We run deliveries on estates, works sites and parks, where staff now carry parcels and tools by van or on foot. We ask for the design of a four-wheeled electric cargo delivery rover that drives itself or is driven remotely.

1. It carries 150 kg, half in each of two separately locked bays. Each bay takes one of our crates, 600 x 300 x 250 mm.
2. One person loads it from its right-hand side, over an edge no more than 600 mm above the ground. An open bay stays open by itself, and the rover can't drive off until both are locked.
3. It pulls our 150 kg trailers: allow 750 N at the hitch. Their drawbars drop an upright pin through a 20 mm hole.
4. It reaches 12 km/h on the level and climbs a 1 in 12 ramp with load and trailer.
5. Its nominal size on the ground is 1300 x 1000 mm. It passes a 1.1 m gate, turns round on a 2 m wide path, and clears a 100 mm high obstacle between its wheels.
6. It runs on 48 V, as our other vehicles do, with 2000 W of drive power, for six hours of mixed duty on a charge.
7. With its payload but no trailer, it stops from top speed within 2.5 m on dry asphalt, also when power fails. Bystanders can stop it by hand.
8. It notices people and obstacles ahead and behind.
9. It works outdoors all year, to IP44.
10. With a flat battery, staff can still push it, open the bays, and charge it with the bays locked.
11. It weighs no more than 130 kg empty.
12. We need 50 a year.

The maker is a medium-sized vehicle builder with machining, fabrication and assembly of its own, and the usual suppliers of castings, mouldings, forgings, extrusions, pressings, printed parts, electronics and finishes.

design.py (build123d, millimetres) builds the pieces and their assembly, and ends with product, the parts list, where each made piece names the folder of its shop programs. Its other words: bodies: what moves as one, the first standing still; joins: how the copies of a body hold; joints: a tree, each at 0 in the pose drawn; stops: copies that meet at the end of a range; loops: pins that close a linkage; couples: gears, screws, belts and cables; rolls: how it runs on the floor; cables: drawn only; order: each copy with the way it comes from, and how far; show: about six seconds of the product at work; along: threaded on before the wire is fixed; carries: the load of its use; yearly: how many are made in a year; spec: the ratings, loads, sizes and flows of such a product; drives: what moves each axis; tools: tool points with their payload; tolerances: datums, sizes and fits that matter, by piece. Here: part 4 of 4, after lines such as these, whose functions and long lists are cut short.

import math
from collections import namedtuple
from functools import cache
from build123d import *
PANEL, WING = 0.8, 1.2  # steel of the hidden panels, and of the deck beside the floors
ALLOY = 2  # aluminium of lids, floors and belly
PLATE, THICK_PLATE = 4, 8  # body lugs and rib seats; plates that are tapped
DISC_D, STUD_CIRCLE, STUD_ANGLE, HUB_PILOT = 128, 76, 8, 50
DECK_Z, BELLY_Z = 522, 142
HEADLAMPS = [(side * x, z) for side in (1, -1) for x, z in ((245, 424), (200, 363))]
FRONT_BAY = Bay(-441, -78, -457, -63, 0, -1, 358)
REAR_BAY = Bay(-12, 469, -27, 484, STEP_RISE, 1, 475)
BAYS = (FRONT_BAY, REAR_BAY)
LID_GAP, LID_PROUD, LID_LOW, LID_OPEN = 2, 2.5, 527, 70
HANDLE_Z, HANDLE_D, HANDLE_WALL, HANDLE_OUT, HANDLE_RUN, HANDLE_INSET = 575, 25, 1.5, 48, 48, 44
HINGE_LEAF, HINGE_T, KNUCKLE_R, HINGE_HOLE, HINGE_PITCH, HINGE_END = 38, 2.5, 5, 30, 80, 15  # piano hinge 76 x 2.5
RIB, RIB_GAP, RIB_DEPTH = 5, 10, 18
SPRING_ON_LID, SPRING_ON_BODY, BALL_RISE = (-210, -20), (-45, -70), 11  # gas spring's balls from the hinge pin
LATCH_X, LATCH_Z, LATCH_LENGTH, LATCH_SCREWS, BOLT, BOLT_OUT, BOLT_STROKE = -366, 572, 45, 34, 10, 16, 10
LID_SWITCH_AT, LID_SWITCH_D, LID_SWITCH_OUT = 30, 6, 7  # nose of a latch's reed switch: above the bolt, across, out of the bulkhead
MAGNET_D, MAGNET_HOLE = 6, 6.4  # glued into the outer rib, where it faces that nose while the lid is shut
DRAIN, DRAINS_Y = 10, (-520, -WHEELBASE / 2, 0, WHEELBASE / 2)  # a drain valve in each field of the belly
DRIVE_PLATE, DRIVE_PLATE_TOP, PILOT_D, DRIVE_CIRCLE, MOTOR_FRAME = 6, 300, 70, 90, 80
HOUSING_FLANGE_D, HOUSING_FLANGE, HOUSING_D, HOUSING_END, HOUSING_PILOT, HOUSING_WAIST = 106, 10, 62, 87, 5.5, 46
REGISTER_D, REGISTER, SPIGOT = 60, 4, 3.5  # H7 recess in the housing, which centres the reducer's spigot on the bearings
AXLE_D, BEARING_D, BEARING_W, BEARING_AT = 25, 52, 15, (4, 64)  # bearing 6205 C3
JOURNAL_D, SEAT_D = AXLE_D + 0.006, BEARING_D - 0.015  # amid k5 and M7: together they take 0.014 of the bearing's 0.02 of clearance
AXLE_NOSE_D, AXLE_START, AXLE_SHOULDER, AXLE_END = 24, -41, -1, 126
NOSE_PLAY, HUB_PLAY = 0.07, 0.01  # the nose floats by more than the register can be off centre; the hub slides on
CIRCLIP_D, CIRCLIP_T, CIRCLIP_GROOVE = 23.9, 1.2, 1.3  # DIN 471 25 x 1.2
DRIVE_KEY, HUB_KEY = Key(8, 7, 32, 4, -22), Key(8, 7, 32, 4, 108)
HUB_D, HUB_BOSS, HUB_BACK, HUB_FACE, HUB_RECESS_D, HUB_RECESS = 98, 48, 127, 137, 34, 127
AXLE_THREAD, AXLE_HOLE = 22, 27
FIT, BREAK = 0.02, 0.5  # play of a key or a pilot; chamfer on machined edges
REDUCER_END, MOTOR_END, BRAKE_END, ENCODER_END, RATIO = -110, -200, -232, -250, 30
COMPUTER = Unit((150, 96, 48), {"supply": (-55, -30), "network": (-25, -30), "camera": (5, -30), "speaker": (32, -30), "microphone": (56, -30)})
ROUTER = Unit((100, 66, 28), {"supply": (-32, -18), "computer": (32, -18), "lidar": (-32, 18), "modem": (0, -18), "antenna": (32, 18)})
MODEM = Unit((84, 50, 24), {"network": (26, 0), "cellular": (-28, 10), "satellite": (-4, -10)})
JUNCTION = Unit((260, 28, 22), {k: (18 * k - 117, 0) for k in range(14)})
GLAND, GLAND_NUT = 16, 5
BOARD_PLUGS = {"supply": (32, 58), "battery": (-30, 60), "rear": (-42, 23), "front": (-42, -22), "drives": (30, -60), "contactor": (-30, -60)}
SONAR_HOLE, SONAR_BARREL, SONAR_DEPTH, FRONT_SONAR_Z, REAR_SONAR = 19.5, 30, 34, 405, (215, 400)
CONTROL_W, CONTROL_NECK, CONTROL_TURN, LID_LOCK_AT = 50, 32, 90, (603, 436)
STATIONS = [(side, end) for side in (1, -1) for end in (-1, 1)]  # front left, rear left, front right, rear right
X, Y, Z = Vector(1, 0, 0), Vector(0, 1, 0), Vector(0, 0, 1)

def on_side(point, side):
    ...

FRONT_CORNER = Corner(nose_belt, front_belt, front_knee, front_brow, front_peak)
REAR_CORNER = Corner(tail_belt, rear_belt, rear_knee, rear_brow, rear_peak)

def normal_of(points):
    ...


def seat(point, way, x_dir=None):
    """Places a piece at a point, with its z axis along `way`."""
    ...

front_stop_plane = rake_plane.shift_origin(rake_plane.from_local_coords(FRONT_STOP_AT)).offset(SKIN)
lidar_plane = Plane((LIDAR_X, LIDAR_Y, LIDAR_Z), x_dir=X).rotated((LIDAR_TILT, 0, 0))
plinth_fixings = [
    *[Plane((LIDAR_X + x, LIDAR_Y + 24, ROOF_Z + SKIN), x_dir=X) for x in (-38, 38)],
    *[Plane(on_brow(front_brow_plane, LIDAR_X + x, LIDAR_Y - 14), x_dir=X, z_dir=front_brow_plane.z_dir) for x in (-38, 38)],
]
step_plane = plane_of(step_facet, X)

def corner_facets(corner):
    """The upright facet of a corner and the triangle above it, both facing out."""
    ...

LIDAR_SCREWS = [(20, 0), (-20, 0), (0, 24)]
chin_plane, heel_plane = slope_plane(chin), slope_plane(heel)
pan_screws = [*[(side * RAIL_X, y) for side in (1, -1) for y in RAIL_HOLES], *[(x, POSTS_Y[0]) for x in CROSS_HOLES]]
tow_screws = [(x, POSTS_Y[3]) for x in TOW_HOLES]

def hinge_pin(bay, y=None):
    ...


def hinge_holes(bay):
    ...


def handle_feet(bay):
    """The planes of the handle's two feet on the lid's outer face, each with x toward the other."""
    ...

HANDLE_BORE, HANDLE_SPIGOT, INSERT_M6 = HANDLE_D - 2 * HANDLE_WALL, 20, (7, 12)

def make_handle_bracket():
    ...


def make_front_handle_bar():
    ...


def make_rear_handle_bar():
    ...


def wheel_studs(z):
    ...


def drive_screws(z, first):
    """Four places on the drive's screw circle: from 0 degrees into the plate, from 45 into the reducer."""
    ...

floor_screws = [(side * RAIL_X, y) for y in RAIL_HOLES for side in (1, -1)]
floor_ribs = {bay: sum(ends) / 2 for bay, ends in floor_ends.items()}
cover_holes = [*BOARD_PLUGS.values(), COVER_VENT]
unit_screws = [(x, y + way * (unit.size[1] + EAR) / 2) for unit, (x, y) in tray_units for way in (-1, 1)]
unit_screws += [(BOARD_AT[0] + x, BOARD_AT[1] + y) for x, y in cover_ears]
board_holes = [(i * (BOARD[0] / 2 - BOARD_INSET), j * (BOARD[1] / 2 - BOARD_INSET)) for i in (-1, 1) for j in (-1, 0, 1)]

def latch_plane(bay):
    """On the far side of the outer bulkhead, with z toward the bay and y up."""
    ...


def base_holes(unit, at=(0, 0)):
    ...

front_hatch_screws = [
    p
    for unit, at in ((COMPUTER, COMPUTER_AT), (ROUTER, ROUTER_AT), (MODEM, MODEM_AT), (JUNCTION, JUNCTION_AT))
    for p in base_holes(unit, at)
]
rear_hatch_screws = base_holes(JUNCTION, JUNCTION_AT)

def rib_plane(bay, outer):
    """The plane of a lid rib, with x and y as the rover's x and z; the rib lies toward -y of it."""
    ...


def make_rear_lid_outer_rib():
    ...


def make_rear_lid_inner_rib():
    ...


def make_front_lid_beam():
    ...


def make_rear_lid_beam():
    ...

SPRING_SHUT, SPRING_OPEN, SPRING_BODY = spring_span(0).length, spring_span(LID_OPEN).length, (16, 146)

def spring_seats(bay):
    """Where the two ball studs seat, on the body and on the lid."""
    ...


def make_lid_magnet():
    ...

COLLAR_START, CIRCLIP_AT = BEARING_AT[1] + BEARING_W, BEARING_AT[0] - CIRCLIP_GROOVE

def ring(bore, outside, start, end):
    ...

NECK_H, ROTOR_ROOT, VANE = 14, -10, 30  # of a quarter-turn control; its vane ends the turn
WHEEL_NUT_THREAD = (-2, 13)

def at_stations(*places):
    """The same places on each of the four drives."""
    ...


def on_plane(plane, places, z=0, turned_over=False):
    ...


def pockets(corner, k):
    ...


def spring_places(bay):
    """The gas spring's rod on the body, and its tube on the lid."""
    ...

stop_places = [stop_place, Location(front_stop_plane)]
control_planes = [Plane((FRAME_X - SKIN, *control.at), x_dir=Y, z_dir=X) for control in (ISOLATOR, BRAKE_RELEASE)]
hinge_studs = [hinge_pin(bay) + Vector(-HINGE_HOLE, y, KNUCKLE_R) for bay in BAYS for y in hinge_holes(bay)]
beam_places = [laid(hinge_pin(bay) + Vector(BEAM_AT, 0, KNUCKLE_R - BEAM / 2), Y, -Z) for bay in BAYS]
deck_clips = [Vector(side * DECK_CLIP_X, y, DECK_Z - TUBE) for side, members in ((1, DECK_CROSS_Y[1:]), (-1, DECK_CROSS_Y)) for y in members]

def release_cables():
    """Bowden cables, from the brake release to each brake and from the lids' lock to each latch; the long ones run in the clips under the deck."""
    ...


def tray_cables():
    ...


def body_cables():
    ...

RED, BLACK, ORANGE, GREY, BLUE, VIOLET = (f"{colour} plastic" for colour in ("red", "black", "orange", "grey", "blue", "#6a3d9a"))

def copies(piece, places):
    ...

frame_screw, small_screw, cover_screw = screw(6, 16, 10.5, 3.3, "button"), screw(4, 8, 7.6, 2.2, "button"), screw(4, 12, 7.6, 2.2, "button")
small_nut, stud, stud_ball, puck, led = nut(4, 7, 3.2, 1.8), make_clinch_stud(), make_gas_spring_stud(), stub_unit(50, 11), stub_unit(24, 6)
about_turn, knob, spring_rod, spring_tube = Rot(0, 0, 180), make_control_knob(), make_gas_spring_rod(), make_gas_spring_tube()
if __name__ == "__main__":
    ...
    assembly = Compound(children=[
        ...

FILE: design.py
        Location(rib_plane(REAR_BAY, True)) * make_rear_lid_outer_rib(),  # Rear lid outer rib-1
        Location(rib_plane(REAR_BAY, False)) * make_rear_lid_inner_rib(),  # Rear lid inner rib-1
        *copies(make_lid_magnet(), [p for bay in BAYS for p in on_plane(latch_plane(bay), [(0, LID_SWITCH_AT)], PANEL + RIB_GAP)]),  # Lid magnet
        beam_places[0] * make_front_lid_beam(),  # Front lid beam-1
        beam_places[1] * make_rear_lid_beam(),  # Rear lid beam-1
        *copies(stud, [seat(p + Z * ALLOY, -Z) for p in hinge_studs]),  # Hinge stud
        *copies(small_nut, [seat(p - Z * HINGE_T, -Z) for p in hinge_studs]),  # Hinge nut
        *copies(make_handle_bracket(), [Location(p) for bay in BAYS for p in handle_feet(bay)]),  # Handle bracket
        *copies(ring(6, INSERT_M6[0], -INSERT_M6[1], 0), [seat(p.origin, -p.z_dir) for bay in BAYS for p in handle_feet(bay)]),  # Handle insert
        *copies(frame_screw, [seat(p.origin - p.z_dir * ALLOY, -p.z_dir) for bay in BAYS for p in handle_feet(bay)]),  # Handle screw, thread lock
        seat(handle_feet(FRONT_BAY)[0].from_local_coords((HANDLE_RUN, 0, HANDLE_OUT)), Y) * make_front_handle_bar(),  # Front handle bar-1
        seat(handle_feet(REAR_BAY)[0].from_local_coords((HANDLE_RUN, 0, HANDLE_OUT)), Y) * make_rear_handle_bar(),  # Rear handle bar-1
        *copies(stud_ball, spring_places(FRONT_BAY)),  # Front gas spring stud, thread lock
        spring_places(FRONT_BAY)[0] * spring_rod,  # Front gas spring rod-1
        spring_places(FRONT_BAY)[1] * spring_tube,  # Front gas spring tube-1
        *copies(stud_ball, spring_places(REAR_BAY)),  # Rear gas spring stud, thread lock
        spring_places(REAR_BAY)[0] * spring_rod,  # Rear gas spring rod-1
        spring_places(REAR_BAY)[1] * spring_tube,  # Rear gas spring tube-1
    ])


# ---------------------------------------------------------------- Product
def named(piece, *numbers):
    return [f"{piece}-{k}" for k in numbers]


def every(piece, count, first=1):
    return named(piece, *range(first, first + count))


def single(*pieces):
    return [f"{piece}-1" for piece in pieces]


def share(piece, each, k):
    """The copies of a piece that belong to the k-th wheel or bay, counted from 1."""
    return every(piece, each, each * (k - 1) + 1)


def made(material, finish, *pieces):
    return {piece: {"folder": piece.lower().replace(" ", "_"), "material": material, "finish": finish} for piece in pieces}


def sided(*pieces):
    return [f"{piece} {side}" for piece in pieces for side in ("left", "right")]


def bought(name, finish, material=None, grams=None, threads=(), **more):
    stated = {"material": material, "grams": grams, "threads": list(threads)}
    return {"bought": name, "finish": finish, **{word: value for word, value in stated.items() if value}, **more}


def thread(d, at, start, end, male=False):
    pitch = {3: 0.5, 4: 0.7, 5: 0.8, 6: 1, 8: 1.25, 10: 1.5, 16: 1.5, 19: 1, 22: 1, 32: 1.5}[d]
    return {"male": male, "d": d, "pitch": pitch, "from": [at[0], at[1], start], "to": [at[0], at[1], end]}


def tapped_base(unit):
    return [thread(4, at, 0, 9) for at in base_holes(unit)]


def xy(places):
    return [(p.position.X, p.position.Y) for p in places]


def joined(how, one, *others):
    return [[one, piece, how] for piece in others]


def paired(how, these, those):
    return [[one, piece, how] for one, piece in zip(these, those)]


def put(pieces, way=None, travel=60, **more):
    step = {"put": [pieces] if isinstance(pieces, str) else pieces, **more}
    return step if way is None else {**step, "from": list(Vector(way).normalized()), "travel": travel}


def group(name, steps, way, travel):
    return [{"group": name, "steps": steps}, put(f"@{name}", way, travel)]


YELLOW_PAINT, BLACK_PAINT, ZINC, STEEL, ALUMINIUM = "#c8922e paint", "black paint", "zinc steel", "steel", "aluminium"
GEARMOTOR = (
    f"brushless DC motor 48 V 500 W 3000 rpm (5000 rpm with field weakening) on a planetary reducer {RATIO}:1 with {AXLE_NOSE_D} mm keyed hollow shaft, "
    "3 N m spring brake for emergency stops with hand release, Hall sensors and encoder, IP65"
)
WHEEL = "ATV wheel, tubeless knobby tyre 19 x 7.00-8 on a steel rim 8 x 4.5 with four 60 degree cone seats"
WHEEL_BEARING = "deep groove ball bearing 6205-2RS C3, 25 x 52 x 15"
# Each spring balances its lid over the whole stroke, within the friction of its collar, so that the lid stays wherever it is let go.
GAS_SPRINGS = {
    end: f"stop-and-stay gas spring 6/15, stroke 100, length 265, {newtons} N, with friction brake set to 50 N and 10 mm ball studs M6, class 10.9"
    for end, newtons in (("Front", 120), ("Rear", 150))
}
LATCH = (
    "latch with geared DC motor 12 V 6 W, pull 60 N (90 N peak) at 30 mm/s, with sprung bolt, cable override, "
    "and a reed lid switch (3 mT) in series with its bolt switch"
)
ISOLATOR_SWITCH = "battery isolator switch 80 V 150 A, quarter turn, M32, with panel seal, IP67"
RELEASE_CONTROL = "key-locked quarter-turn cable release with detents, for four Bowden cables, with position switch, M32, with panel seal, IP65"
STOP_BUTTON = "emergency stop button 22 mm, 30 mm head, twist to release, 2 NC contacts 6 A, IP65"
HEADLAMP = "LED strip headlamp 12 V 3 W, IP67"
FRONT_PANES, REAR_PANES = ("Sensor window", "Front indicator lens"), ("Reversing lens", "Tail lens", "Rear indicator lens", "Upper indicator lens")
ENDS, SIDES = ("Front", "Rear"), ("left", "right")
ANTENNAS = single("Wi-Fi antenna", "Cellular antenna")
PANEL_BARREL, CONTROL_BARREL = [thread(19, (0, 0), 0, -12, male=True)], [thread(CONTROL_NECK, (0, 0), 0, NECK_H, male=True)]

pieces = {
    **made(
        "mild steel S235", BLACK_PAINT, "Rail", "Cross member", "Deck cross member", "Tow cross member", "Post", "Outrigger", "Front hinge rail",
        "Rear hinge rail", "Drive plate", "Tow eye", "Body lug", "Rib seat", "Guide pin", "Front sill tube", "Rear sill tube",
    ),
    **made("structural steel S355", BLACK_PAINT, "Spring lug", "Foot plate"),
    **made(
        "steel DC01", YELLOW_PAINT, "Nose panel", "Tail panel", "Tail apron", "Left wall", "Right wall", "Shoulder step",
        *sided("Front corner frame", "Rear corner frame"),
    ),
    **made("steel DC01", "#9a9ca3 paint", "Step strip"),
    **made(
        "steel DC01", BLACK_PAINT, *sided("Front well", "Rear well", "Arch liner", "Deck wing", "Front flare", "Rear flare", "Corner cap"),
        "Front gusset", "Rear gusset", "Service plate",
    ),
    **made("steel DC01", BLACK_PAINT, "Front bulkhead", "Rear bulkhead", "Bay divider", "Divider hoop", "Latch plate"),
    **made("aluminium 5052-H32", YELLOW_PAINT, "Belly pan", "Centre disc"),
    **made(
        "aluminium 5052-H32", BLACK_PAINT, "Chin band", "Rear bumper", "Front floor", "Rear floor", "Computer hatch", "Service hatch", "Front lid",
        "Rear lid",
    ),
    **made("aluminium 5052-H32", BLACK_PAINT, "Front lid outer rib", "Front lid inner rib", "Rear lid outer rib", "Rear lid inner rib"),
    **made("aluminium 5052-H32", ALUMINIUM, "Equipment tray", "Battery strap"),
    **made("aluminium 6063-T6", BLACK_PAINT, "Floor rib", "Front lid beam", "Rear lid beam", "Front handle bar", "Rear handle bar"),
    **made("aluminium 6061-T6", "black anodised aluminium", "Bearing housing"),
    **made("aluminium 7075-T6", "black anodised aluminium", "Wheel hub"),
    **made("steel C45", STEEL, "Axle"),
    **made("steel C45", ZINC, "End disc"),
    **made("acrylic", "#0b0c0e plastic", "Sensor window"),
    **made("acrylic", "#f7a64a plastic", "Front indicator lens", "Rear indicator lens", "Upper indicator lens"),
    **made("acrylic", "#f0483c plastic", "Tail lens"),
    **made("acrylic", "#c5d2da plastic", "Reversing lens"),
    **made("PA12", BLACK, *sided("Front lamp housing", "Tail lamp housing"), "Lidar plinth", "Stop shroud", "Handle bracket", "Board cover", "Sensor wedge"),
    **made("FR4", "green plastic", "Main board"),
    "Tyre": bought(WHEEL, "black rubber", "rubber", 3300),
    "Rim": bought(WHEEL, BLACK_PAINT, STEEL, 1400),
    "Reducer case": bought(GEARMOTOR, ALUMINIUM, ALUMINIUM, 1100, [thread(6, at, -DRIVE_PLATE, -DRIVE_PLATE - 13) for at in xy(drive_screws(0, 45))]),
    "Reducer output": bought(GEARMOTOR, STEEL, STEEL, 650),
    "Motor stator": bought(GEARMOTOR, BLACK_PAINT, STEEL, 1650),
    "Motor rotor": bought(GEARMOTOR, STEEL, STEEL, 700),
    "Motor brake": bought(GEARMOTOR, ZINC, STEEL, 520),
    "Motor encoder": bought(GEARMOTOR, BLACK, "ABS", 80),
    "Bearing inner ring": bought(WHEEL_BEARING, STEEL, STEEL, 36),
    "Bearing outer ring": bought(WHEEL_BEARING, STEEL, STEEL, 92),
    "Shaft seal": bought("radial shaft seal DIN 3760 AS 32 x 52 x 7, NBR", "black rubber", "rubber NBR", 12),
    "Circlip": bought("DIN471 25x1.2", "blackened steel", "spring steel", 2, flexible=True),
    **{name: bought("DIN6885 8x7x32", STEEL, STEEL, 13) for name in ("Drive key", "Hub key")},
    "Hub screw, thread lock": bought("ISO4017 M10x25", ZINC),
    "Wheel stud, thread lock": bought("ISO4762 M8x25", ZINC),
    "Wheel nut, thread lock": bought(
        "closed wheel nut M8 with 60 degree cone seat, class 10", "black zinc flake", STEEL, 12, [thread(8, (0, 0), *WHEEL_NUT_THREAD)],
    ),
    "Disc tape": bought("double-sided acrylic foam tape 12 x 0.6", "black rubber", "foam", 2),
    "Housing screw, thread lock": bought("ISO4762 M6x16", ZINC),
    "Reducer screw, thread lock": bought("ISO4762 M6x25", ZINC),
    "Tow screw, thread lock": bought("ISO4762 M6x20", ZINC),
    **{f"{what} screw, thread lock": bought("ISO7380 M6x16", ZINC) for what in ("Pan", "Floor", "Tray", "Body", "Handle")},
    "Strap screw, thread lock": bought("ISO7380 M6x10", ZINC),
    **{name: bought("ISO7380 M4x12", ZINC) for name in ("Speaker screw", "Lidar screw, nylon patch")},
    **{f"{what} screw, thread lock": bought("ISO7380 M4x8", ZINC) for what in ("Unit", "Plinth", "Base", "Latch")},
    "Hatch screw, thread lock": bought("ISO7380 M5x10", ZINC),
    "Board screw, thread lock": bought("ISO7380 M3x6", ZINC),
    **{f"{what} nut": bought("ISO10511 M4", ZINC) for what in ("Trim", "Speaker", "Headlamp", "Hinge")},
    **{f"{what} stud": bought("STUD M4x12", "black zinc flake") for what in ("Trim", "Hinge", "Headlamp")},
    "Clinch nut M4": bought("CLINCH M4", ZINC),
    "Clinch nut M6": bought("CLINCH M6", ZINC),
    "Standoff": bought("STANDOFF M3x10", ZINC),
    "Plinth insert": bought("INSERT M4x8", "brass"),
    "Handle insert": bought("INSERT M6x12", "brass"),
    "Weld nut": bought("weld nut DIN 929 M5", STEEL, STEEL, 2, [thread(5, (0, 0), -0.7, 4)]),
    "Cable gland": bought("GLAND M16", BLACK),
    "Cover vent": bought("membrane vent plug M16 x 1.5, IP67", BLACK, "PA6", 4, [thread(GLAND, (0, 0), 0, -8, male=True)]),
    "Gland nut": bought("lock nut M16 x 1.5", BLACK, "PA6", 2, [thread(GLAND, (0, 0), 0, GLAND_NUT)]),
    "Control nut": bought("lock nut M32 x 1.5", BLACK, "PA6", 5, [thread(CONTROL_NECK, (0, 0), 0, 6)]),
    "Rail plug": bought("tube end plug for tube 25 x 25 x 1-2.5", BLACK, "HDPE", 4),
    "Floor plug": bought("rubber blanking grommet 25", "black rubber", "rubber EPDM", 4),
    "Drain valve": bought("rubber drain grommet 10 with slit valve", "black rubber", "rubber EPDM", 1),
    "Rivet nut": bought("countersunk blind rivet nut M6", ZINC, STEEL, 3, [thread(6, (0, 0), -5, -12)], set=True),
    "Hinge rivet": bought("blind rivet 4 x 10", ZINC, STEEL, 1, set=True),
    "Clip rivet": bought("blind rivet 4 x 8", ZINC, STEEL, 1, set=True),
    "Cable clip": bought("nylon P-clip 22 x 15", BLACK, "PA6", 3),
    "Body washer": bought("thick washer DIN 7349 6.4 x 17 x 3", ZINC, STEEL, 5),
    "Headlamp washer": bought("washer ISO 7093 4.3 x 12 x 1", ZINC, STEEL, 1),
    "Panel nut": bought("panel nut M19 x 1", BLACK, "PA6", 1, [thread(19, (0, 0), 0, 2.5)]),
    "Battery": bought("LiFePO4 battery 48 V 50 Ah, with 150 A protection board, thermistors and breaker, IP65", "#2a4d86 paint", STEEL, 19500),
    "Motor controller": bought(
        "brushless motor controller 48 V (bears 80 V), 15 A, 40 A peak, CAN, with two-channel safe torque off that also cuts its brake output, IP65",
        ALUMINIUM, ALUMINIUM, 350,
    ),
    "Voltage converter": bought("DC converter 48 V to 12 V 20 A, isolated, with remote enable, IP67", ALUMINIUM, ALUMINIUM, 450),
    "Fuse block": bought("covered fuse block 80 V with minus bar, four 30 A fuses, IP65", BLACK, "PA6", 220),
    "Contactor": bought("contactor 48 V 200 A with precharge and auxiliary contact, coil 12 V 4 W, IP67", BLACK, "PA6", 400),
    "Main fuse": bought("fuse holder 80 V, 125 A with a 10 A branch, IP65", BLACK, "PA6", 90),
    "Charge fuse": bought("fuse holder 80 V with 10 A fuse and blocking ideal diode, IP65", BLACK, "PA6", 60),
    "Isolator case": bought(ISOLATOR_SWITCH, BLACK, "PA6", 190, CONTROL_BARREL),
    "Isolator knob": bought(ISOLATOR_SWITCH, "#a01c18 plastic", "PA6", 15),
    "Brake release case": bought(RELEASE_CONTROL, BLACK, "PA6", 190, CONTROL_BARREL),
    "Brake release knob": bought(RELEASE_CONTROL, BLACK_PAINT, "zinc", 70),
    "Lid lock": bought("key lock M19 with shutter and panel seal, which pulls two Bowden cables", BLACK_PAINT, "zinc", 45, PANEL_BARREL),
    "Computer": bought(
        "fanless computer 12 V 25 W, with inertial sensor and audio amplifier", "dark grey paint", ALUMINIUM, 750, tapped_base(COMPUTER),
    ),
    "Router": bought("Ethernet and Wi-Fi router 12 V 4 W, with power over Ethernet", ALUMINIUM, ALUMINIUM, 180, tapped_base(ROUTER)),
    "Modem": bought("4G modem and satellite receiver 12 V 4 W, powered over Ethernet", ALUMINIUM, ALUMINIUM, 110, tapped_base(MODEM)),
    "Junction block": bought("passive junction block, 14 keyed sockets, 12 V 10 A", YELLOW_PAINT, "PA6", 160, tapped_base(JUNCTION)),
    "Charging socket": bought("charging socket 60 V 10 A, M19, with sense pin, flap and panel seal, IP65", BLACK, "PA6", 25, PANEL_BARREL),
    "Key switch": bought("key switch 60 V 0.5 A, M19, with shutter and panel seal, IP65", BLACK_PAINT, "zinc", 35, PANEL_BARREL),
    "Ultrasonic sensor": bought(
        "ultrasonic sensor 40 kHz 12 V 0.3 W, beam 120 x 60 degrees, 0.2 to 4 m, CAN, M19, with panel seal, IP67", BLACK, "ABS", 20,
        [thread(19, (0, 0), 0, -SONAR_BARREL, male=True)],
    ),
    "Lidar": bought("lidar 360 degrees, 8 W, powered over Ethernet, IP65", BLACK, "PC", 330, [thread(4, at, 0, 9) for at in LIDAR_SCREWS]),
    "Camera": bought("USB camera 5 V 1 W, M12 lens, IP67", BLACK, "ABS", 10),
    "Loudspeaker": bought("waterproof loudspeaker 77 mm, 8 ohm 10 W", BLACK, "ABS", 180),
    "Microphone": bought("waterproof microphone capsule 8 mm", BLACK, "ABS", 2),
    "Microphone grommet": bought("rubber grommet 12 x 8", "black rubber", "rubber EPDM", 1),
    "Lead grommet": bought("rubber grommet 10 x 4", "black rubber", "rubber EPDM", 1),
    "Satellite antenna": bought("satellite positioning antenna, flush, for a 40 mm hole, IP67", YELLOW_PAINT, "ABS", 30),
    "Wi-Fi antenna": bought("Wi-Fi antenna, 50 mm puck", BLACK, "ABS", 30),
    "Cellular antenna": bought("4G antenna, 50 mm puck", BLACK, "ABS", 30),
    "Indicator LED": bought("potted LED module, amber, 12 V 2 W", "#f7a64a plastic", "PC", 6),
    "Tail LED": bought("potted LED module, red, tail and brake, 12 V 2 W", "#f0483c plastic", "PC", 6),
    "Reversing LED": bought("potted LED module, white, 12 V 2 W", "white plastic", "PC", 6),
    "Headlamp body": bought(HEADLAMP, "#4a4b4f plastic", ALUMINIUM, 23),
    "Headlamp lens": bought(HEADLAMP, "#e9ebf0 plastic", "PC", 5),
    "Headlamp gasket": bought(HEADLAMP, "black rubber", "foam", 1),
    "Emergency stop button body": bought(STOP_BUTTON, BLACK, "PA6", 15, [thread(22, (0, 0), 0, -13, male=True)]),
    "Emergency stop button head": bought(STOP_BUTTON, "#a01c18 plastic", "PA6", 10),
    "Emergency stop button nut": bought(STOP_BUTTON, BLACK, "PA6", 3, [thread(22, (0, 0), -9, -3)]),
    "Emergency stop button contacts": bought(STOP_BUTTON, GREY, "PA6", 25),
    "Latch case": bought(LATCH, ZINC, STEEL, 150, [thread(4, (0, way * LATCH_SCREWS / 2), 0, -9) for way in (-1, 1)]),
    "Latch bolt": bought(LATCH, STEEL, STEEL, 45),
    "Lid magnet": bought(f"disc magnet {MAGNET_D} x {RIB}, NdFeB N35H, nickel plated", "chrome", "NdFeB", 1),
    **{
        f"{end} gas spring stud, thread lock": bought(name, ZINC, STEEL, 5, [thread(6, (0, 0), 0, -10, male=True)])
        for end, name in GAS_SPRINGS.items()
    },
    **{f"{end} gas spring rod": bought(name, "chrome", STEEL, 35) for end, name in GAS_SPRINGS.items()},
    **{f"{end} gas spring tube": bought(name, BLACK_PAINT, STEEL, 75) for end, name in GAS_SPRINGS.items()},
    **{
        f"{end} hinge {leaf} leaf": bought(f"weather-sealed aluminium piano hinge 76 x 2.5, {bay.hinge} long", BLACK_PAINT, ALUMINIUM, bay.hinge // 3)
        for end, bay in zip(ENDS, BAYS)
        for leaf in ("fixed", "moving")
    },
    **{f"{pane} tape": bought("double-sided acrylic foam tape 9 x 0.6", "black rubber", "foam", 2) for pane in FRONT_PANES + REAR_PANES},
    "Housing tape": bought("double-sided acrylic foam tape 5 x 1.2", "black rubber", "foam", 1),
    **{
        f"{end} lid {edge} seal": bought("soft self-adhesive EPDM foam strip 6 x 3.5, 4 kPa", "black rubber", "foam", 2)
        for end in ENDS
        for edge in ("outer", "inner")
    },
    **{f"{end} sill seal": bought("soft self-adhesive EPDM foam strip 6 x 1.5, 4 kPa", "black rubber", "foam", 1) for end in ENDS},
    **{f"{end} hinge sealant": bought("bead of MS polymer sealant", "black rubber", "rubber", bay.hinge // 12) for end, bay in zip(ENDS, BAYS)},
    **{f"{end} arch seal": bought("soft self-adhesive EPDM foam strip 6 x 3.5, 4 kPa", "black rubber", "foam", 2) for end in ENDS},
    "Slope seal": bought("soft self-adhesive EPDM foam strip 6 x 3.5, 4 kPa", "black rubber", "foam", 2),
    "Wing seal": bought("soft self-adhesive EPDM foam strip 5 x 3.5, 4 kPa", "black rubber", "foam", 1),
    **{f"{end} well seal": bought("soft self-adhesive EPDM foam strip 6 x 5, 4 kPa", "black rubber", "foam", 2) for end in ENDS},
    "Lip seal": bought("soft self-adhesive EPDM foam strip 6 x 2.2, 4 kPa", "black rubber", "foam", 1),
    "Floor seal": bought("soft self-adhesive EPDM foam strip 10 x 3, 4 kPa", "black rubber", "foam", 2),
    "Cover gasket": bought("self-adhesive EPDM foam strip 3 x 1.5", "black rubber", "foam", 1),
    "Plinth gasket": bought("self-adhesive EPDM foam strip 4 x 1.5", "black rubber", "foam", 1),
    "Battery pad": bought("firm self-adhesive EPDM foam strip 30 x 5, 50 kPa", "black rubber", "foam", 6),
    "Hoop trim": bought("adhesive-lined EPDM edge trim 8 x 3.2 for 0.8 sheet", "black rubber", "rubber EPDM", 30),
}
pieces["Spring lug"]["threads"] = [thread(6, SPRING_ON_BODY, 0, THICK_PLATE)]
pieces["Foot plate"]["threads"] = [thread(6, (0, 0), 0, THICK_PLATE)]
pieces["Drive plate"]["threads"] = [thread(6, at, 0, -DRIVE_PLATE) for at in xy(drive_screws(0, 0))]
pieces["Axle"]["threads"] = [thread(10, (0, 0), AXLE_END, AXLE_END - AXLE_THREAD)]
pieces["Wheel hub"]["threads"] = [thread(8, at, HUB_FACE, HUB_BACK) for at in xy(wheel_studs(0))]

WHEELS = ["front left wheel", "rear left wheel", "front right wheel", "rear right wheel"]
WHEEL_PARTS = {
    "Tyre": 1, "Rim": 1, "Centre disc": 1, "Disc tape": 1, "Wheel nut, thread lock": 4, "Wheel stud, thread lock": 4, "Wheel hub": 1,
    "End disc": 1, "Hub screw, thread lock": 1,
}
AXLE_PARTS = {"Axle": 1, "Hub key": 1, "Drive key": 1, "Circlip": 1, "Bearing inner ring": 2, "Reducer output": 1}
WHEEL_TORQUE, WHEEL_PEAK, WHEEL_SPEED = 45, 135, 1000  # N m after a 94 % reducer up to 9 km/h, and three times that for seconds; 167 rpm is 15 km/h, but the controllers are set to stop at 12
PAYLOAD, STOP_TRAVEL, GENERAL = 150, 5, "ISO 2768-mK"
front_hinge_holes = len(hinge_holes(FRONT_BAY))
hinge_numbers = {1: range(1, front_hinge_holes + 1), 2: range(front_hinge_holes + 1, len(hinge_studs) + 1)}
rivet_nut_tubes = [
    *named("Rail", 1, 1, 1, 1, 2, 2, 2, 2), *named("Cross member", 1, 1), *named("Tow cross member", 1, 1), *named("Cross member", 2, 3) * 2,
    *named("Rail", 3, 4) * 4,
]


def chassis_joins():
    """The tubes and plates are MIG welded in a jig; the thin panels are TIG stitched to them, and their laps closed with seam sealer."""
    joins = []
    for side, hand in enumerate(SIDES, 1):
        low, deck = named("Rail", side, side + 2)
        posts, plates, wing, cap = share("Post", 4, side), share("Drive plate", 2, side), f"Deck wing {hand}-1", f"Corner cap {hand}-1"
        wells, liners = single(f"Front well {hand}", f"Rear well {hand}"), (f"Arch liner {hand}-1", f"Arch liner {SIDES[2 - side]}-2")
        joins += joined("weld", low, *every("Cross member", 3), "Tow cross member-1", *posts, *plates)
        joins += joined("weld", deck, *every("Deck cross member", 3), *posts, f"Outrigger-{side}", wing, *share("Rib seat", 2, side))
        joins += joined("press", low, *named("Rail plug", side, side + 4)) + joined("press", deck, *named("Rail plug", side + 2, side + 6))
        joins += joined("glue", wing, *named("Wing seal", side, side + 2)) + joined("glue", f"Slope seal-{side}", *liners)
        joins += joined("weld", wing, f"Outrigger-{side}", *wells, *liners) + joined("weld", cap, wells[0], f"Front gusset-{side}")
        for end, pair, plate, well, liner, lug in zip(ENDS, (posts[:2], posts[2:]), plates, wells, liners, share("Body lug", 2, side)):
            joins += joined("weld", plate, *pair) + joined("weld", well, low, deck, *pair, liner) + joined("weld", lug, well, wing)
            joins += joined("weld", f"{end} flare {hand}-1", wing, liner, f"{end} gusset-{side}")
            joins += joined("glue", f"{end} arch seal-{side}", wing, liner) + joined("glue", f"{end} well seal-{side}", well)
    joins += joined("weld", "Rear well left-1", "Service plate-1") + joined("glue", "Board cover-1", "Cover gasket-1")
    joins += joined("glue", "Belly pan-1", *every("Lip seal", 2))
    joins += paired("crimp", every("Rivet nut", len(rivet_nut_tubes)), rivet_nut_tubes)
    joins += joined("press", "Chin band-1", *share("Trim stud", 4, 1)) + joined("press", "Rear bumper-1", *share("Trim stud", 4, 2))
    joins += joined(
        "press", "Equipment tray-1", *every("Clinch nut M6", 4), *every("Clinch nut M4", len(unit_screws)), *every("Standoff", len(board_holes)),
    )
    joins += paired("glue", every("Battery pad", 2), every("Battery strap", 2)) + joined("press", "Microphone grommet-1", "Microphone-1")
    for k, panel in enumerate(single("Front floor", "Rear floor"), 1):
        joins += joined("glue", panel, f"Floor rib-{k}", *share("Floor seal", 2, k))  # welding would soften the rib
    for k in range(1, len(WHEELS) + 1):
        joins += joined("glue", f"Disc tape-{k}", f"Rim-{k}", f"Centre disc-{k}")
        joins += joined("press", f"Bearing housing-{k}", *share("Bearing outer ring", 2, k), f"Shaft seal-{k}")
        joins += joined("press", f"Axle-{k}", *share("Bearing inner ring", 2, k), f"Drive key-{k}", f"Hub key-{k}")  # the keys are tapped into tight keyways
    return joins


def body_joins():
    """The skin's seams are TIG welded and ground flush, bulkheads and latch plates spot welded, nuts projection welded, the rest stitched."""
    joins = joined("weld", "Tail panel-1", "Tail apron-1") + joined("glue", "Nose panel-1", "Satellite antenna-1")
    for side, hand in enumerate(SIDES, 1):
        front, rear = single(f"Front corner frame {hand}", f"Rear corner frame {hand}")
        front_housing, rear_housing = single(f"Front lamp housing {hand}", f"Tail lamp housing {hand}")
        joins += joined("weld", f"{hand.title()} wall-1", front, rear, *single("Front bulkhead", "Rear bulkhead", "Bay divider"))
        joins += joined("weld", front, "Nose panel-1") + joined("weld", rear, "Tail panel-1")
        for frame, housing, panes, k in ((front, front_housing, FRONT_PANES, side), (rear, rear_housing, REAR_PANES, side + 2)):
            joins += [join for tape in share("Housing tape", 2, k) for join in joined("glue", tape, frame, housing)]
            joins += [join for pane in panes for join in joined("glue", f"{pane} tape-{side}", frame, f"{pane}-{side}")]
        joins += joined("glue", front_housing, f"Indicator LED-{side}", ANTENNAS[side - 1])
        joins += joined("glue", rear_housing, *named("Indicator LED", side + 2, side + 4), f"Tail LED-{side}", f"Reversing LED-{side}")
    joins += joined("weld", "Left wall-1", *single("Shoulder step", "Divider hoop", "Front hinge rail", "Rear hinge rail"))
    joins += joined("weld", "Step strip-1", *single("Right wall", "Shoulder step", "Divider hoop", "Bay divider"))
    for k, (end, panel, inner) in enumerate(zip(ENDS, single("Nose panel", "Tail panel"), single("Divider hoop", "Bay divider")), 1):
        joins += joined("weld", f"{end} bulkhead-1", panel, *share("Weld nut", 4, k), *named("Foot plate", k, k + 2), f"Latch plate-{k}", f"Guide pin-{k}")
        joins += joined("weld", f"{end} hinge rail-1", f"{end} bulkhead-1", inner, f"Spring lug-{k}")
        joins += joined("weld", "Right wall-1", f"{end} sill tube-1") + joined("glue", "Right wall-1", f"{end} sill seal-1")
        joins += paired("glue", single(f"{end} lid outer seal", f"{end} lid inner seal"), (f"{end} bulkhead-1", inner))
        joins += joined("glue", f"{end} hinge sealant-1", "Left wall-1", f"{end} hinge fixed leaf-1")
    joins += joined("glue", "Divider hoop-1", "Hoop trim-1") + joined("glue", "Lidar plinth-1", "Camera-1", "Plinth gasket-1")
    joins += joined("press", "Lidar plinth-1", *every("Plinth insert", 4))  # the inserts are melted in
    joins += paired("press", every("Headlamp stud", 8), named("Headlamp body", 1, 1, 2, 2, 3, 3, 4, 4))  # the lamp is sold with its studs
    return joins + joined("glue", "Tail panel-1", "Stop shroud-1") + paired("glue", every("Headlamp lens", 4), every("Headlamp body", 4))


def lid_joins(k, end):
    """The beam is TIG welded between the ribs, and all three are stitched into the shell."""
    shell, ribs, brackets = f"{end} lid-1", single(f"{end} lid outer rib", f"{end} lid inner rib"), share("Handle bracket", 2, k)
    joins = joined("weld", shell, *ribs) + joined("press", shell, *named("Hinge stud", *hinge_numbers[k])) + joined("press", ribs[0], f"Clinch nut M6-{4 + k}")
    joins += joined("weld", f"{end} lid beam-1", shell, *ribs) + joined("glue", f"{end} handle bar-1", *brackets)
    joins += joined("glue", ribs[0], f"Lid magnet-{k}")
    return joins + paired("press", brackets, share("Handle insert", 2, k))  # the inserts are melted in


def joint(name, kind, at, axis, on="chassis", **more):
    """A joint that has the name of the body it moves."""
    return {"name": name, "type": kind, "on": on, "moves": name, "at": list(at), "axis": list(axis), **more}


bodies, joints, stops, loops, couples, drives = {"chassis": []}, [], [], [], [], []
for k, (wheel, place) in enumerate(zip(WHEELS, at_stations()), 1):
    rotor = wheel.replace("wheel", "rotor")
    bodies[wheel] = [copy for piece, each in (WHEEL_PARTS | AXLE_PARTS).items() for copy in share(piece, each, k)]
    bodies[rotor] = [f"Motor rotor-{k}"]
    joints += [joint(name, "hinge", place.position, X) for name in (wheel, rotor)]
    couples.append({"follows": rotor, "drive": wheel, "ratio": RATIO, "between": [f"Motor rotor-{k}", f"Reducer output-{k}"], "unit": True})
    drives.append({
        "joint": wheel, "by": [f"Motor stator-{k}", f"Motor rotor-{k}"], "rated": WHEEL_TORQUE, "peak": WHEEL_PEAK, "speed": WHEEL_SPEED,
        "brake": True,
    })

for k, (end, bay) in enumerate(zip(ENDS, BAYS), 1):
    cover, latch, rod, cylinder = (f"{end.lower()} {what}" for what in ("lid", "latch", "spring rod", "spring tube"))
    low, high = (point - Y * (bay.outward * BALL_RISE) for point in spring_seats(bay))
    gas_spring, lock = single(f"{end} gas spring tube", f"{end} gas spring rod"), [f"Latch case-{k}", f"Latch bolt-{k}"]
    bodies[cover] = single(*[f"{end} {part}" for part in ("lid", "lid outer rib", "lid inner rib", "lid beam", "hinge moving leaf", "handle bar")])
    bodies[cover] += [
        *named("Hinge stud", *hinge_numbers[k]), *named("Hinge nut", *hinge_numbers[k]), f"Clinch nut M6-{4 + k}",
        f"{end} gas spring stud, thread lock-2", f"Lid magnet-{k}",
    ]
    bodies[cover] += [copy for part in ("bracket", "insert", "screw, thread lock") for copy in share(f"Handle {part}", 2, k)]
    bodies |= {latch: lock[1:], cylinder: gas_spring[:1], rod: gas_spring[1:]}
    joints += [
        joint(latch, "slide", latch_plane(bay).origin, Y * bay.outward, range=[0, BOLT_STROKE]),
        joint(cover, "hinge", hinge_pin(bay), Y, range=[0, LID_OPEN], after={latch: BOLT_STROKE}, holds_by=gas_spring),  # the spring and its friction hold it, the latch keeps it shut
        joint(rod, "hinge", low, Y),
        joint(cylinder, "slide", high, (high - low).normalized(), on=rod, range=[0, SPRING_OPEN - SPRING_SHUT]),
    ]
    loops.append({"between": [cylinder, cover], "at": list(high), "axis": list(Y)})
    stops += [
        {"joint": cover, "at": 0, "between": single(f"{end} lid", f"{end} lid outer seal")}, {"joint": cover, "at": LID_OPEN, "between": gas_spring},
    ]
    stops += [{"joint": latch, "at": at, "between": lock} for at in (0, BOLT_STROKE)]
    drives.append({"joint": latch, "by": lock, "rated": 60, "peak": 90, "speed": 30})

for k, (name, place, out) in enumerate(zip(("rear stop button", "front stop button"), stop_places, (Z, front_stop_plane.z_dir)), 1):
    stop_button = [f"Emergency stop button {part}-{k}" for part in ("head", "body")]
    bodies[name] = stop_button[:1]
    joints.append(joint(name, "slide", place.position, -out, range=[0, STOP_TRAVEL], holds_by=stop_button))
    stops += [{"joint": name, "at": at, "between": stop_button} for at in (0, STOP_TRAVEL)]

for name, plane in zip(("Isolator", "Brake release"), control_planes):
    control = single(f"{name} knob", f"{name} case")
    bodies[name.lower()] = control[:1]
    joints.append(joint(name.lower(), "hinge", plane.origin, X, range=[0, CONTROL_TURN], holds_by=control))
    stops += [{"joint": name.lower(), "at": at, "between": control} for at in (0, CONTROL_TURN)]


def frame_steps():
    steps = [
        put("Rail-1"), put([*every("Cross member", 3), "Tow cross member-1"], -X), put("Rail-2", -X), put(every("Post", 8), Z),
        put(every("Drive plate", 4), Z, 400),
    ]
    steps += [put("Rail-3", Z), put(every("Deck cross member", 3), Z), put("Rail-4", Z), put(every("Rib seat", 4), -Z, 20)]
    for side, (hand, out) in enumerate(zip(SIDES, (X, -X)), 1):
        steps += [
            put([f"Outrigger-{side}", f"Front well {hand}-1", f"Rear well {hand}-1"], out),
            put([f"Arch liner {hand}-1", f"Arch liner {SIDES[2 - side]}-2"], out), put(f"Deck wing {hand}-1", Z),
        ]
        steps += [
            put(share("Body lug", 2, side), -Z), put(f"Corner cap {hand}-1", out), put(single(f"Front flare {hand}", f"Rear flare {hand}"), out),
            put(f"Front gusset-{side}", out - Y), put(f"Rear gusset-{side}", Y),
        ]
    under = len(pan_screws + tow_screws)
    steps += [put("Service plate-1", -X, 20), put(every("Rivet nut", under), -Z, 20), put(every("Rivet nut", len(rivet_nut_tubes) - under, under + 1), Z, 20)]
    steps += [put(share("Rail plug", 4, k), way, 14) for k, way in ((1, -Y), (2, Y))]
    steps += [put([f"{end} well seal-{side}" for end in ENDS], inward, 40) for side, inward in ((1, -X), (2, X))]
    return [*steps, put([*every("Front arch seal", 2), *every("Rear arch seal", 2), *every("Wing seal", 4)], Z, 220)]


def drive_steps(k, out):
    """The axle cartridge, built on the bench, is screwed to its plate; the gearmotor comes from below and slides onto the axle's nose.

    The outer bearing is warmed, so that it drops over the inner seat; the inner one is pressed in by both its rings.
    """
    bearings = [[f"Bearing outer ring-{n}", f"Bearing inner ring-{n}"] for n in (2 * k - 1, 2 * k)]
    cartridge = [
        put(f"Bearing housing-{k}"), *group(f"axle {k}", [put(f"Axle-{k}"), put(bearings[1], -out, 130)], out, 140), put(bearings[0], -out),
        put(f"Circlip-{k}", -out), put(f"Shaft seal-{k}", out), put([f"Drive key-{k}", f"Hub key-{k}"], Z),
    ]
    motor = [f"{part}-{k}" for part in ("Reducer case", "Reducer output", "Motor stator", "Motor rotor", "Motor brake", "Motor encoder")]
    hub = [put(f"Wheel hub-{k}"), put(share("Wheel stud, thread lock", 4, k), -out, 30)]
    return [
        *group(f"cartridge {k}", cartridge, out, 60), put(share("Housing screw, thread lock", 4, k), out, 40),
        put(motor, path=[list(-out * 40), list(-Z * 200)]), put(share("Reducer screw, thread lock", 4, k), out, 40),
        *group(f"hub {k}", hub, out, 45), put(f"End disc-{k}", out, 20), put(f"Hub screw, thread lock-{k}", out, 30),
    ]


def wheel_steps(k, out):
    wheel = [put([f"Rim-{k}", f"Tyre-{k}"]), put(f"Disc tape-{k}", out, 80), put(f"Centre disc-{k}", out, 80)]
    return [*group(f"wheel {k}", wheel, out, 200), put(share("Wheel nut, thread lock", 4, k), out, 80)]


def clip_steps(count, first, way):
    return [put(every(piece, count, first), way, 15) for piece in ("Cable clip", "Clip rivet")]


def equipment_steps():
    """The isolator stays off until the pan is on."""
    units = [*every("Motor controller", 4), *single("Voltage converter", "Fuse block", "Contactor", "Main fuse", "Charge fuse", "Main board")]
    cover = [
        put("Board cover-1"), put([*every("Cable gland", len(BOARD_PLUGS)), "Cover vent-1"], Z, 20),
        put(every("Gland nut", len(cover_holes)), -Z, 50), put("Cover gasket-1", -Z, 10),
    ]
    tray = [
        put("Equipment tray-1"),
        put([*every("Clinch nut M6", 4), *every("Clinch nut M4", len(unit_screws)), *every("Standoff", len(board_holes))], -Z, 20), put(units, Z),
        put(every("Board screw, thread lock", len(board_holes)), Z, 20), *group("board cover", cover, Z, 60),
    ]
    tray += [put(every("Unit screw, thread lock", len(unit_screws)), Z, 20), *clip_steps(2, 1, X), *clip_steps(2, 3, -X)]
    straps = [step for k in (1, 2) for step in group(f"strap {k}", [put(f"Battery strap-{k}"), put(f"Battery pad-{k}", -Z, 200)], Z, 400)]
    steps = [
        {"group": "tray", "steps": tray}, put("@tray", path=[[0, 0, 130], [0, -1100, 0]]), put(every("Tray screw, thread lock", 4), Z, 20),
        put("Battery-1", Z, 400), *straps, put(every("Strap screw, thread lock", 4), Z, 20),
    ]
    steps += [*clip_steps(2, 5, -X), *clip_steps(4, 7, X), *clip_steps(len(deck_clips), 11, -Z)]
    steps += [put("Loudspeaker-1", X), put(every("Speaker screw", 4), -X, 20), put(every("Speaker nut", 4), X, 12)]
    steps += [put(["Microphone grommet-1", "Lead grommet-1"], X, 12), put("Lead grommet-2", -X, 12), put("Microphone-1", -X, 20)]
    steps += [put(single(f"{name} case", f"{name} knob"), -X, 40) for name in ("Isolator", "Brake release")]
    steps += [put(every("Control nut", 2), X, 35), put("Lid lock-1", X, 35), put("Panel nut-7", -X, 35)]
    for k, out in enumerate((X, -X), 1):
        outer, inner = share("Sensor wedge", 2, k)
        steps += group(f"sensor {k}", [put(f"Ultrasonic sensor-{k}"), put(outer, Y, 40)], -Y, 40)
        steps += [put(piece, path=[list(Y * 80), list(out * 200)]) for piece in (inner, f"Panel nut-{k}")]
    for k, end in enumerate(ENDS, 1):
        panel = [put(f"{end} floor-1"), put([f"Floor rib-{k}", *share("Floor seal", 2, k)], -Z), put(f"Floor plug-{k}", Z, 10)]
        steps += group(f"{end.lower()} floor", panel, Z, 40)
    return [*steps, put(every("Floor screw, thread lock", len(floor_screws)), Z, 20)]


def pan_steps():
    """The pan goes on last but for the tow eye and the wheels: until then the leads from the chassis are plugged into both hatches from below."""
    pan = [put("Belly pan-1"), put([*every("Drain valve", len(DRAINS_Y)), *every("Lip seal", 2)], Z, 20)]
    for k, (band, plane) in enumerate(zip(single("Chin band", "Rear bumper"), (chin_plane, heel_plane)), 1):
        pan += [
            *group(band, [put(band), put(share("Trim stud", 4, k), plane.z_dir, 20)], plane.z_dir, 20),
            put(share("Trim nut", 4, k), -plane.z_dir, 12),
        ]
    pan += [put(named("Ultrasonic sensor", 3, 4), Y, 40), put(named("Panel nut", 3, 4), -Y, 40)]
    pan += [put(single("Charging socket", "Key switch"), heel_plane.z_dir, 35), put(named("Panel nut", 5, 6), -heel_plane.z_dir, 35)]
    return [
        put(every("Slope seal", 2), -Z, 220), *group("pan", pan, -Z, 360), put(every("Pan screw, thread lock", len(pan_screws)), -Z, 20), put("Tow eye-1", -Z),
        put(every("Tow screw, thread lock", 2), -Z, 25),
    ]


def shell_steps():
    """The body module is welded round its bulkheads."""
    steps = [
        put("Left wall-1"), put("Shoulder step-1", step_plane.z_dir, 20),
        put(single("Front bulkhead", "Divider hoop", "Bay divider", "Rear bulkhead"), -X),
    ]
    for k, (end, bay) in enumerate(zip(ENDS, BAYS), 1):
        steps += group(f"{end.lower()} rail", [put(f"{end} hinge rail-1"), put(f"Spring lug-{k}", -Z)], -X, 120)
        steps += [
            put(share("Weld nut", 4, k), Y * bay.outward, 10), put(f"Latch plate-{k}", Y * -bay.outward, 10), put(f"Guide pin-{k}", Z, 25),
            put(named("Foot plate", k, k + 2), path=[list(Y * (-80 * bay.outward)), list(-Z * 300)]),
        ]
    steps += group("right wall", [put("Right wall-1"), put(single("Front sill tube", "Rear sill tube"), X, 20)], -X, 60)
    steps += [put("Step strip-1", Z - X), put("Nose panel-1", Z - Y), put("Tail panel-1", Z + Y), put("Tail apron-1", Y, 20)]
    for hand, side in zip(SIDES, (1, -1)):
        steps += [
            put(f"{end} corner frame {hand}-1", on_side(-normal_of(corner_facets(corner)[0]), side), 20)
            for end, corner in zip(ENDS, (FRONT_CORNER, REAR_CORNER))
        ]
    return steps


def lamp_steps():
    steps = []
    for k, out in enumerate((-Y, Y), 1):
        steps += [put([f"Latch case-{k}", f"Latch bolt-{k}"], out, 20), put(share("Latch screw, thread lock", 2, k), -out, 12)]
    for side, (hand, sign) in enumerate(zip(SIDES, (1, -1)), 1):
        front = zip([ANTENNAS[side - 1], f"Indicator LED-{side}"], FRONT_PANES)
        rear = zip([f"Reversing LED-{side}", f"Tail LED-{side}", *named("Indicator LED", side + 2, side + 4)], REAR_PANES)
        for end, corner, panes, mount in (("Front", FRONT_CORNER, front, side), ("Tail", REAR_CORNER, rear, side + 2)):
            steps += [
                put(part, path=[list(X * -150 * sign), list(-Z * 400)])
                for part in (share("Housing tape", 2, mount), f"{end} lamp housing {hand}-1")
            ]
            for k, (unit, pane) in enumerate(panes):
                steps += [put(copy, pockets(corner, k)[side - 1].z_dir, 30) for copy in (unit, f"{pane} tape-{side}", f"{pane}-{side}")]
    for k in range(1, len(HEADLAMPS) + 1):
        steps += group(f"headlamp {k}", [
            put(f"Headlamp body-{k}"), put(share("Headlamp stud", 2, k), -Y, 15), put(f"Headlamp lens-{k}", -Y, 10),
            put(f"Headlamp gasket-{k}", Y, 15),
        ], -Y, 20)
    steps += [put(every(f"Headlamp {part}", 8), Y, 12) for part in ("washer", "nut")]
    ways = [-plane.z_dir for plane in plinth_fixings]
    mast = [
        put("Lidar plinth-1"), *[put(share("Plinth insert", 2, k), ways[2 * k - 1], 12) for k in (1, 2)], put("Lidar-1", lidar_plane.z_dir, 12),
        put(every("Lidar screw, nylon patch", 3), -lidar_plane.z_dir, 40), put("Camera-1", Y, 14), put("Plinth gasket-1", -Z, 50),
    ]
    steps += [
        *group("lidar", mast, Z, 40), *[put(share("Plinth screw, thread lock", 2, k), ways[2 * k - 1], 12) for k in (1, 2)],
        put(single("Stop shroud", "Satellite antenna"), Z, 40),
    ]
    for k, out in enumerate((Z, front_stop_plane.z_dir), 1):
        steps += [
            put([f"Emergency stop button {part}-{k}" for part in ("body", "head")], out), put(f"Emergency stop button nut-{k}", -out, 20),
            put(f"Emergency stop button contacts-{k}", -out, 12),
        ]
    return steps


def bay_steps(k, end, bay):
    out, numbers, foot = Y * bay.outward, hinge_numbers[k], handle_feet(bay)[0].z_dir
    hatch = [
        put(single("Computer hatch", "Service hatch")[k - 1]),
        put([f"Junction block-{k}", *(single("Computer", "Router", "Modem") if k == 1 else [])], out),
    ]
    count, first = (len(front_hatch_screws), 1) if bay is FRONT_BAY else (len(rear_hatch_screws), len(front_hatch_screws) + 1)
    hatch.append(put(every("Base screw, thread lock", count, first), -out, 12))
    steps = [*group(f"{end.lower()} hatch", hatch, -out, 70), put(share("Hatch screw, thread lock", 4, k), -out, 12)]
    steps += [
        put(single(f"{end} lid outer seal", f"{end} lid inner seal"), Z - X, 20), put(f"{end} sill seal-1", -X, 10),
        put(f"{end} hinge sealant-1", in_place="poured"),
    ]
    steps += [put(single(f"{end} hinge fixed leaf", f"{end} hinge moving leaf"), -X, 20), put(named("Hinge rivet", *numbers), -X, 12)]
    brackets = [
        step
        for n, way in zip((2 * k - 1, 2 * k), (-Y, Y))
        for step in group(f"bracket {n}", [put(f"Handle bracket-{n}"), put(f"Handle insert-{n}", -foot, 15)], way, 25)
    ]
    cover = [
        put(f"{end} lid-1"), put(single(f"{end} lid outer rib", f"{end} lid inner rib"), X - Z, 30), put(f"{end} lid beam-1", -Z),
        put(named("Hinge stud", *numbers), Z, 15), put(f"Clinch nut M6-{4 + k}", out, 10), put(f"Lid magnet-{k}", out, 10),
    ]
    cover += [
        *group(f"{end.lower()} handle", [put(f"{end} handle bar-1"), *brackets], foot, 20), put(share("Handle screw, thread lock", 2, k), -foot, 20),
    ]
    steps += [{"group": f"{end.lower()} lid", "steps": cover}, put(f"@{end.lower()} lid", Z, 300, aside={f"Latch bolt-{k}": list(out * BOLT_STROKE)})]
    for half, way in ((numbers[:3], Y), (numbers[3:], -Y)):  # these nuts and the gas spring go on with the lid held open
        steps.append(put(named("Hinge nut", *half), path=[list(-Z * 15), list(way * 30), list(-Z * 800)]))
    gas_spring = [*every(f"{end} gas spring stud, thread lock", 2), *single(f"{end} gas spring rod", f"{end} gas spring tube")]
    return [*steps, put(gas_spring, path=[list(-out * 40), list(-Z * 400)])]


outward = [(k, X * side) for k, (side, _) in enumerate(STATIONS, 1)]
body_module = [*shell_steps(), put("Hoop trim-1", -Z, 320), *lamp_steps(), *bay_steps(1, "Front", FRONT_BAY), *bay_steps(2, "Rear", REAR_BAY)]
order = [
    *frame_steps(), *[step for k, out in outward for step in drive_steps(k, out)], *equipment_steps(), *group("body module", body_module, Z, 240),
]
order += [
    put(share(part, 2, side), path=[list(-Z * 40), list(out * 200)])
    for side, out in ((1, X), (2, -X))
    for part in ("Body washer", "Body screw, thread lock")
]
order += [*pan_steps(), *[step for k, out in outward for step in wheel_steps(k, out)]]

# Collar to circlip groove, and shoulder to shoulder, are held close, so that the circlip's 0.1 of end play is never used up.
axle_fits = [{"at": [JOURNAL_D / 2, 0, z + BEARING_W / 2], "size": "js5", "ra": 0.8} for z in BEARING_AT]
axle_fits += [{"at": [CIRCLIP_D / 2 + 0.3, 0, CIRCLIP_AT], "place": 0.03}]
for key, d, play in ((DRIVE_KEY, AXLE_NOSE_D, NOSE_PLAY), (HUB_KEY, AXLE_D, HUB_PLAY)):  # the keyed seats are ground, and their keyways are N9
    axle_fits += [{"at": [(d - play) / 2, 0, key.at], "size": "js6", "ra": 0.8}]
    axle_fits += [{"at": [way * key.width / 2, d / 2 - 2, key.at], "place": 0.02} for way in (-1, 1)]
housing_fits = [{"at": [0, 0, z + BEARING_W / 2], "d": SEAT_D, "size": "JS7", "ra": 1.6} for z in BEARING_AT]
housing_fits += [{"at": [HOUSING_WAIST / 2 + 1.5, 0, BEARING_AT[0] + BEARING_W], "place": 0.03}, {"at": [(PILOT_D - FIT) / 2, 0, -1], "size": "h8"}]
housing_fits += [{"at": [0, 0, REGISTER / 2 - HOUSING_PILOT], "d": REGISTER_D, "size": "H7", "position": 0.03}]
hub_fits = [{"at": [0, 0, HUB_KEY.at], "d": AXLE_D, "size": "H7"}, {"at": [HUB_PILOT / 2, 0, HUB_FACE + 1], "size": "h8"}]

product = {
    "name": "Four-wheeled cargo delivery rover",
    "yearly": 50,
    "pieces": pieces,
    "bodies": bodies,
    "joins": chassis_joins() + body_joins() + lid_joins(1, "Front") + lid_joins(2, "Rear"),
    "joints": joints,
    "stops": stops,
    "loops": loops,
    "couples": couples,
    "drives": drives,
    "rolls": {"along": list(-Y), "wheels": [[wheel, f"Tyre-{k}"] for k, wheel in enumerate(WHEELS, 1)]},
    "tools": [
        {"on": f"{end} floor-1", "at": [0, floor_ribs[bay], DECK_Z + ALLOY], "payload_kg": PAYLOAD / 2}
        for end, bay in zip(ENDS, BAYS)
    ],
    "carries": [{"on": [f"{end} floor-1"], "newtons": 10 * PAYLOAD / 2} for end in ENDS],
    # Rails:
    #   48 V traction: battery (150 A) > 125 A fuse > contactor > fuse block, on 16 mm2; 30 A fuses and 4 mm2 pairs to the four controllers.
    #     Each takes 12 A at rated torque, 26 A in a loaded turn on the spot and 36 A at its peak.
    #     All return current passes the isolator in the left rear arch, on its way to the battery's minus.
    #   48 V standby: 10 A branch of the main fuse, ahead of the contactor, to the converter, which the key switch enables.
    #   12 V: converter (20 A) > 10 A fuse on the main board > both junction blocks, by two 9 mm trunks; 8.5 A with everything on.
    #   3.3 V: regulator on the main board, 0.1 A.
    #   54.6 V charge: socket > 10 A fuse with a blocking diode, which leaves the socket's pins dead > the battery's charge port; 7 A, 8 hours.
    # Drivers and inputs:
    #   Each motor and its brake: their controller, by the 9 mm orange cable. Hall sensors and encoder: the same controller, by the grey one.
    #   Controllers: violet chain from the main board, with CAN and both stop loops. Battery: grey CAN lead.
    #   Computer and ultrasonic sensors: CAN in the trunks.
    #   Lamps, latches and contactor coil: low-side switches on the main board, with a diode across each coil.
    #   Lid switches and the brake release's switch (by the trunks), charger sense (by the battery's lead) and the contactor's auxiliary
    #     contact (by its lead): inputs of the main board; any of them inhibits driving.
    #   Stop buttons, in series by both trunks: each pair of contacts feeds one safe-torque-off channel of all four controllers, and the first also
    #     the contactor's coil. Either channel cuts bridges and brake coils in hardware, so the brakes close at any speed, whatever the processor does.
    #   Lidar and modem: Ethernet with power from the router. Camera, loudspeaker, microphone: the computer. Antennas: modem and router.
    #   There is no fan. Without power, the brake release frees the wheels and the lock beside it opens the lids, both by Bowden cables.
    # Leads that have no clip drawn are tied to their neighbours
    "cables": tray_cables() + body_cables() + release_cables(),
    "order": order,
    "show": [
        {"light": True, "seconds": 0.4},
        {"move": {"roll": 1500}, "seconds": 2},
        {"move": {"front latch": BOLT_STROKE, "rear latch": BOLT_STROKE}, "seconds": 0.4},
        {"move": {"front lid": LID_OPEN, "rear lid": LID_OPEN}, "seconds": 1.5},
        {"move": {"front lid": 0, "rear lid": 0}, "seconds": 1.5},
        {"move": {"front latch": 0, "rear latch": 0}, "seconds": 0.4},
    ],
    "tolerances": {
        "Axle": {"general": GENERAL, "datums": [[AXLE_D / 2 + 1.5, 0, COLLAR_START], [AXLE_D / 2, 0, COLLAR_START - 5]], "features": axle_fits},
        "Bearing housing": {
            "general": GENERAL, "datums": [[HOUSING_WAIST / 2 + 1.5, 0, BEARING_AT[1]], [SEAT_D / 2, 0, BEARING_AT[1] + 5]], "features": housing_fits,
        },
        "Wheel hub": {"general": GENERAL, "features": hub_fits},
        "Drive plate": {"general": GENERAL, "features": [{"at": [0, 0, -DRIVE_PLATE / 2], "d": PILOT_D, "size": "H7"}]},
    },
    "spec": {
        "size": [1300, 1000, None],
        "grams": 130000,
        "volts": 48,
        "watts": 2000,
        "ip": 44,  # foam strips close the hull's joints and valves drain it; its power units and the board's hood are sealed
        "run_hours": 6,
        "loads": [{"on": "Tow eye-1", "newtons": 750, "way": list(Y)}],  # a 150 kg trailer at half a g
    },
}
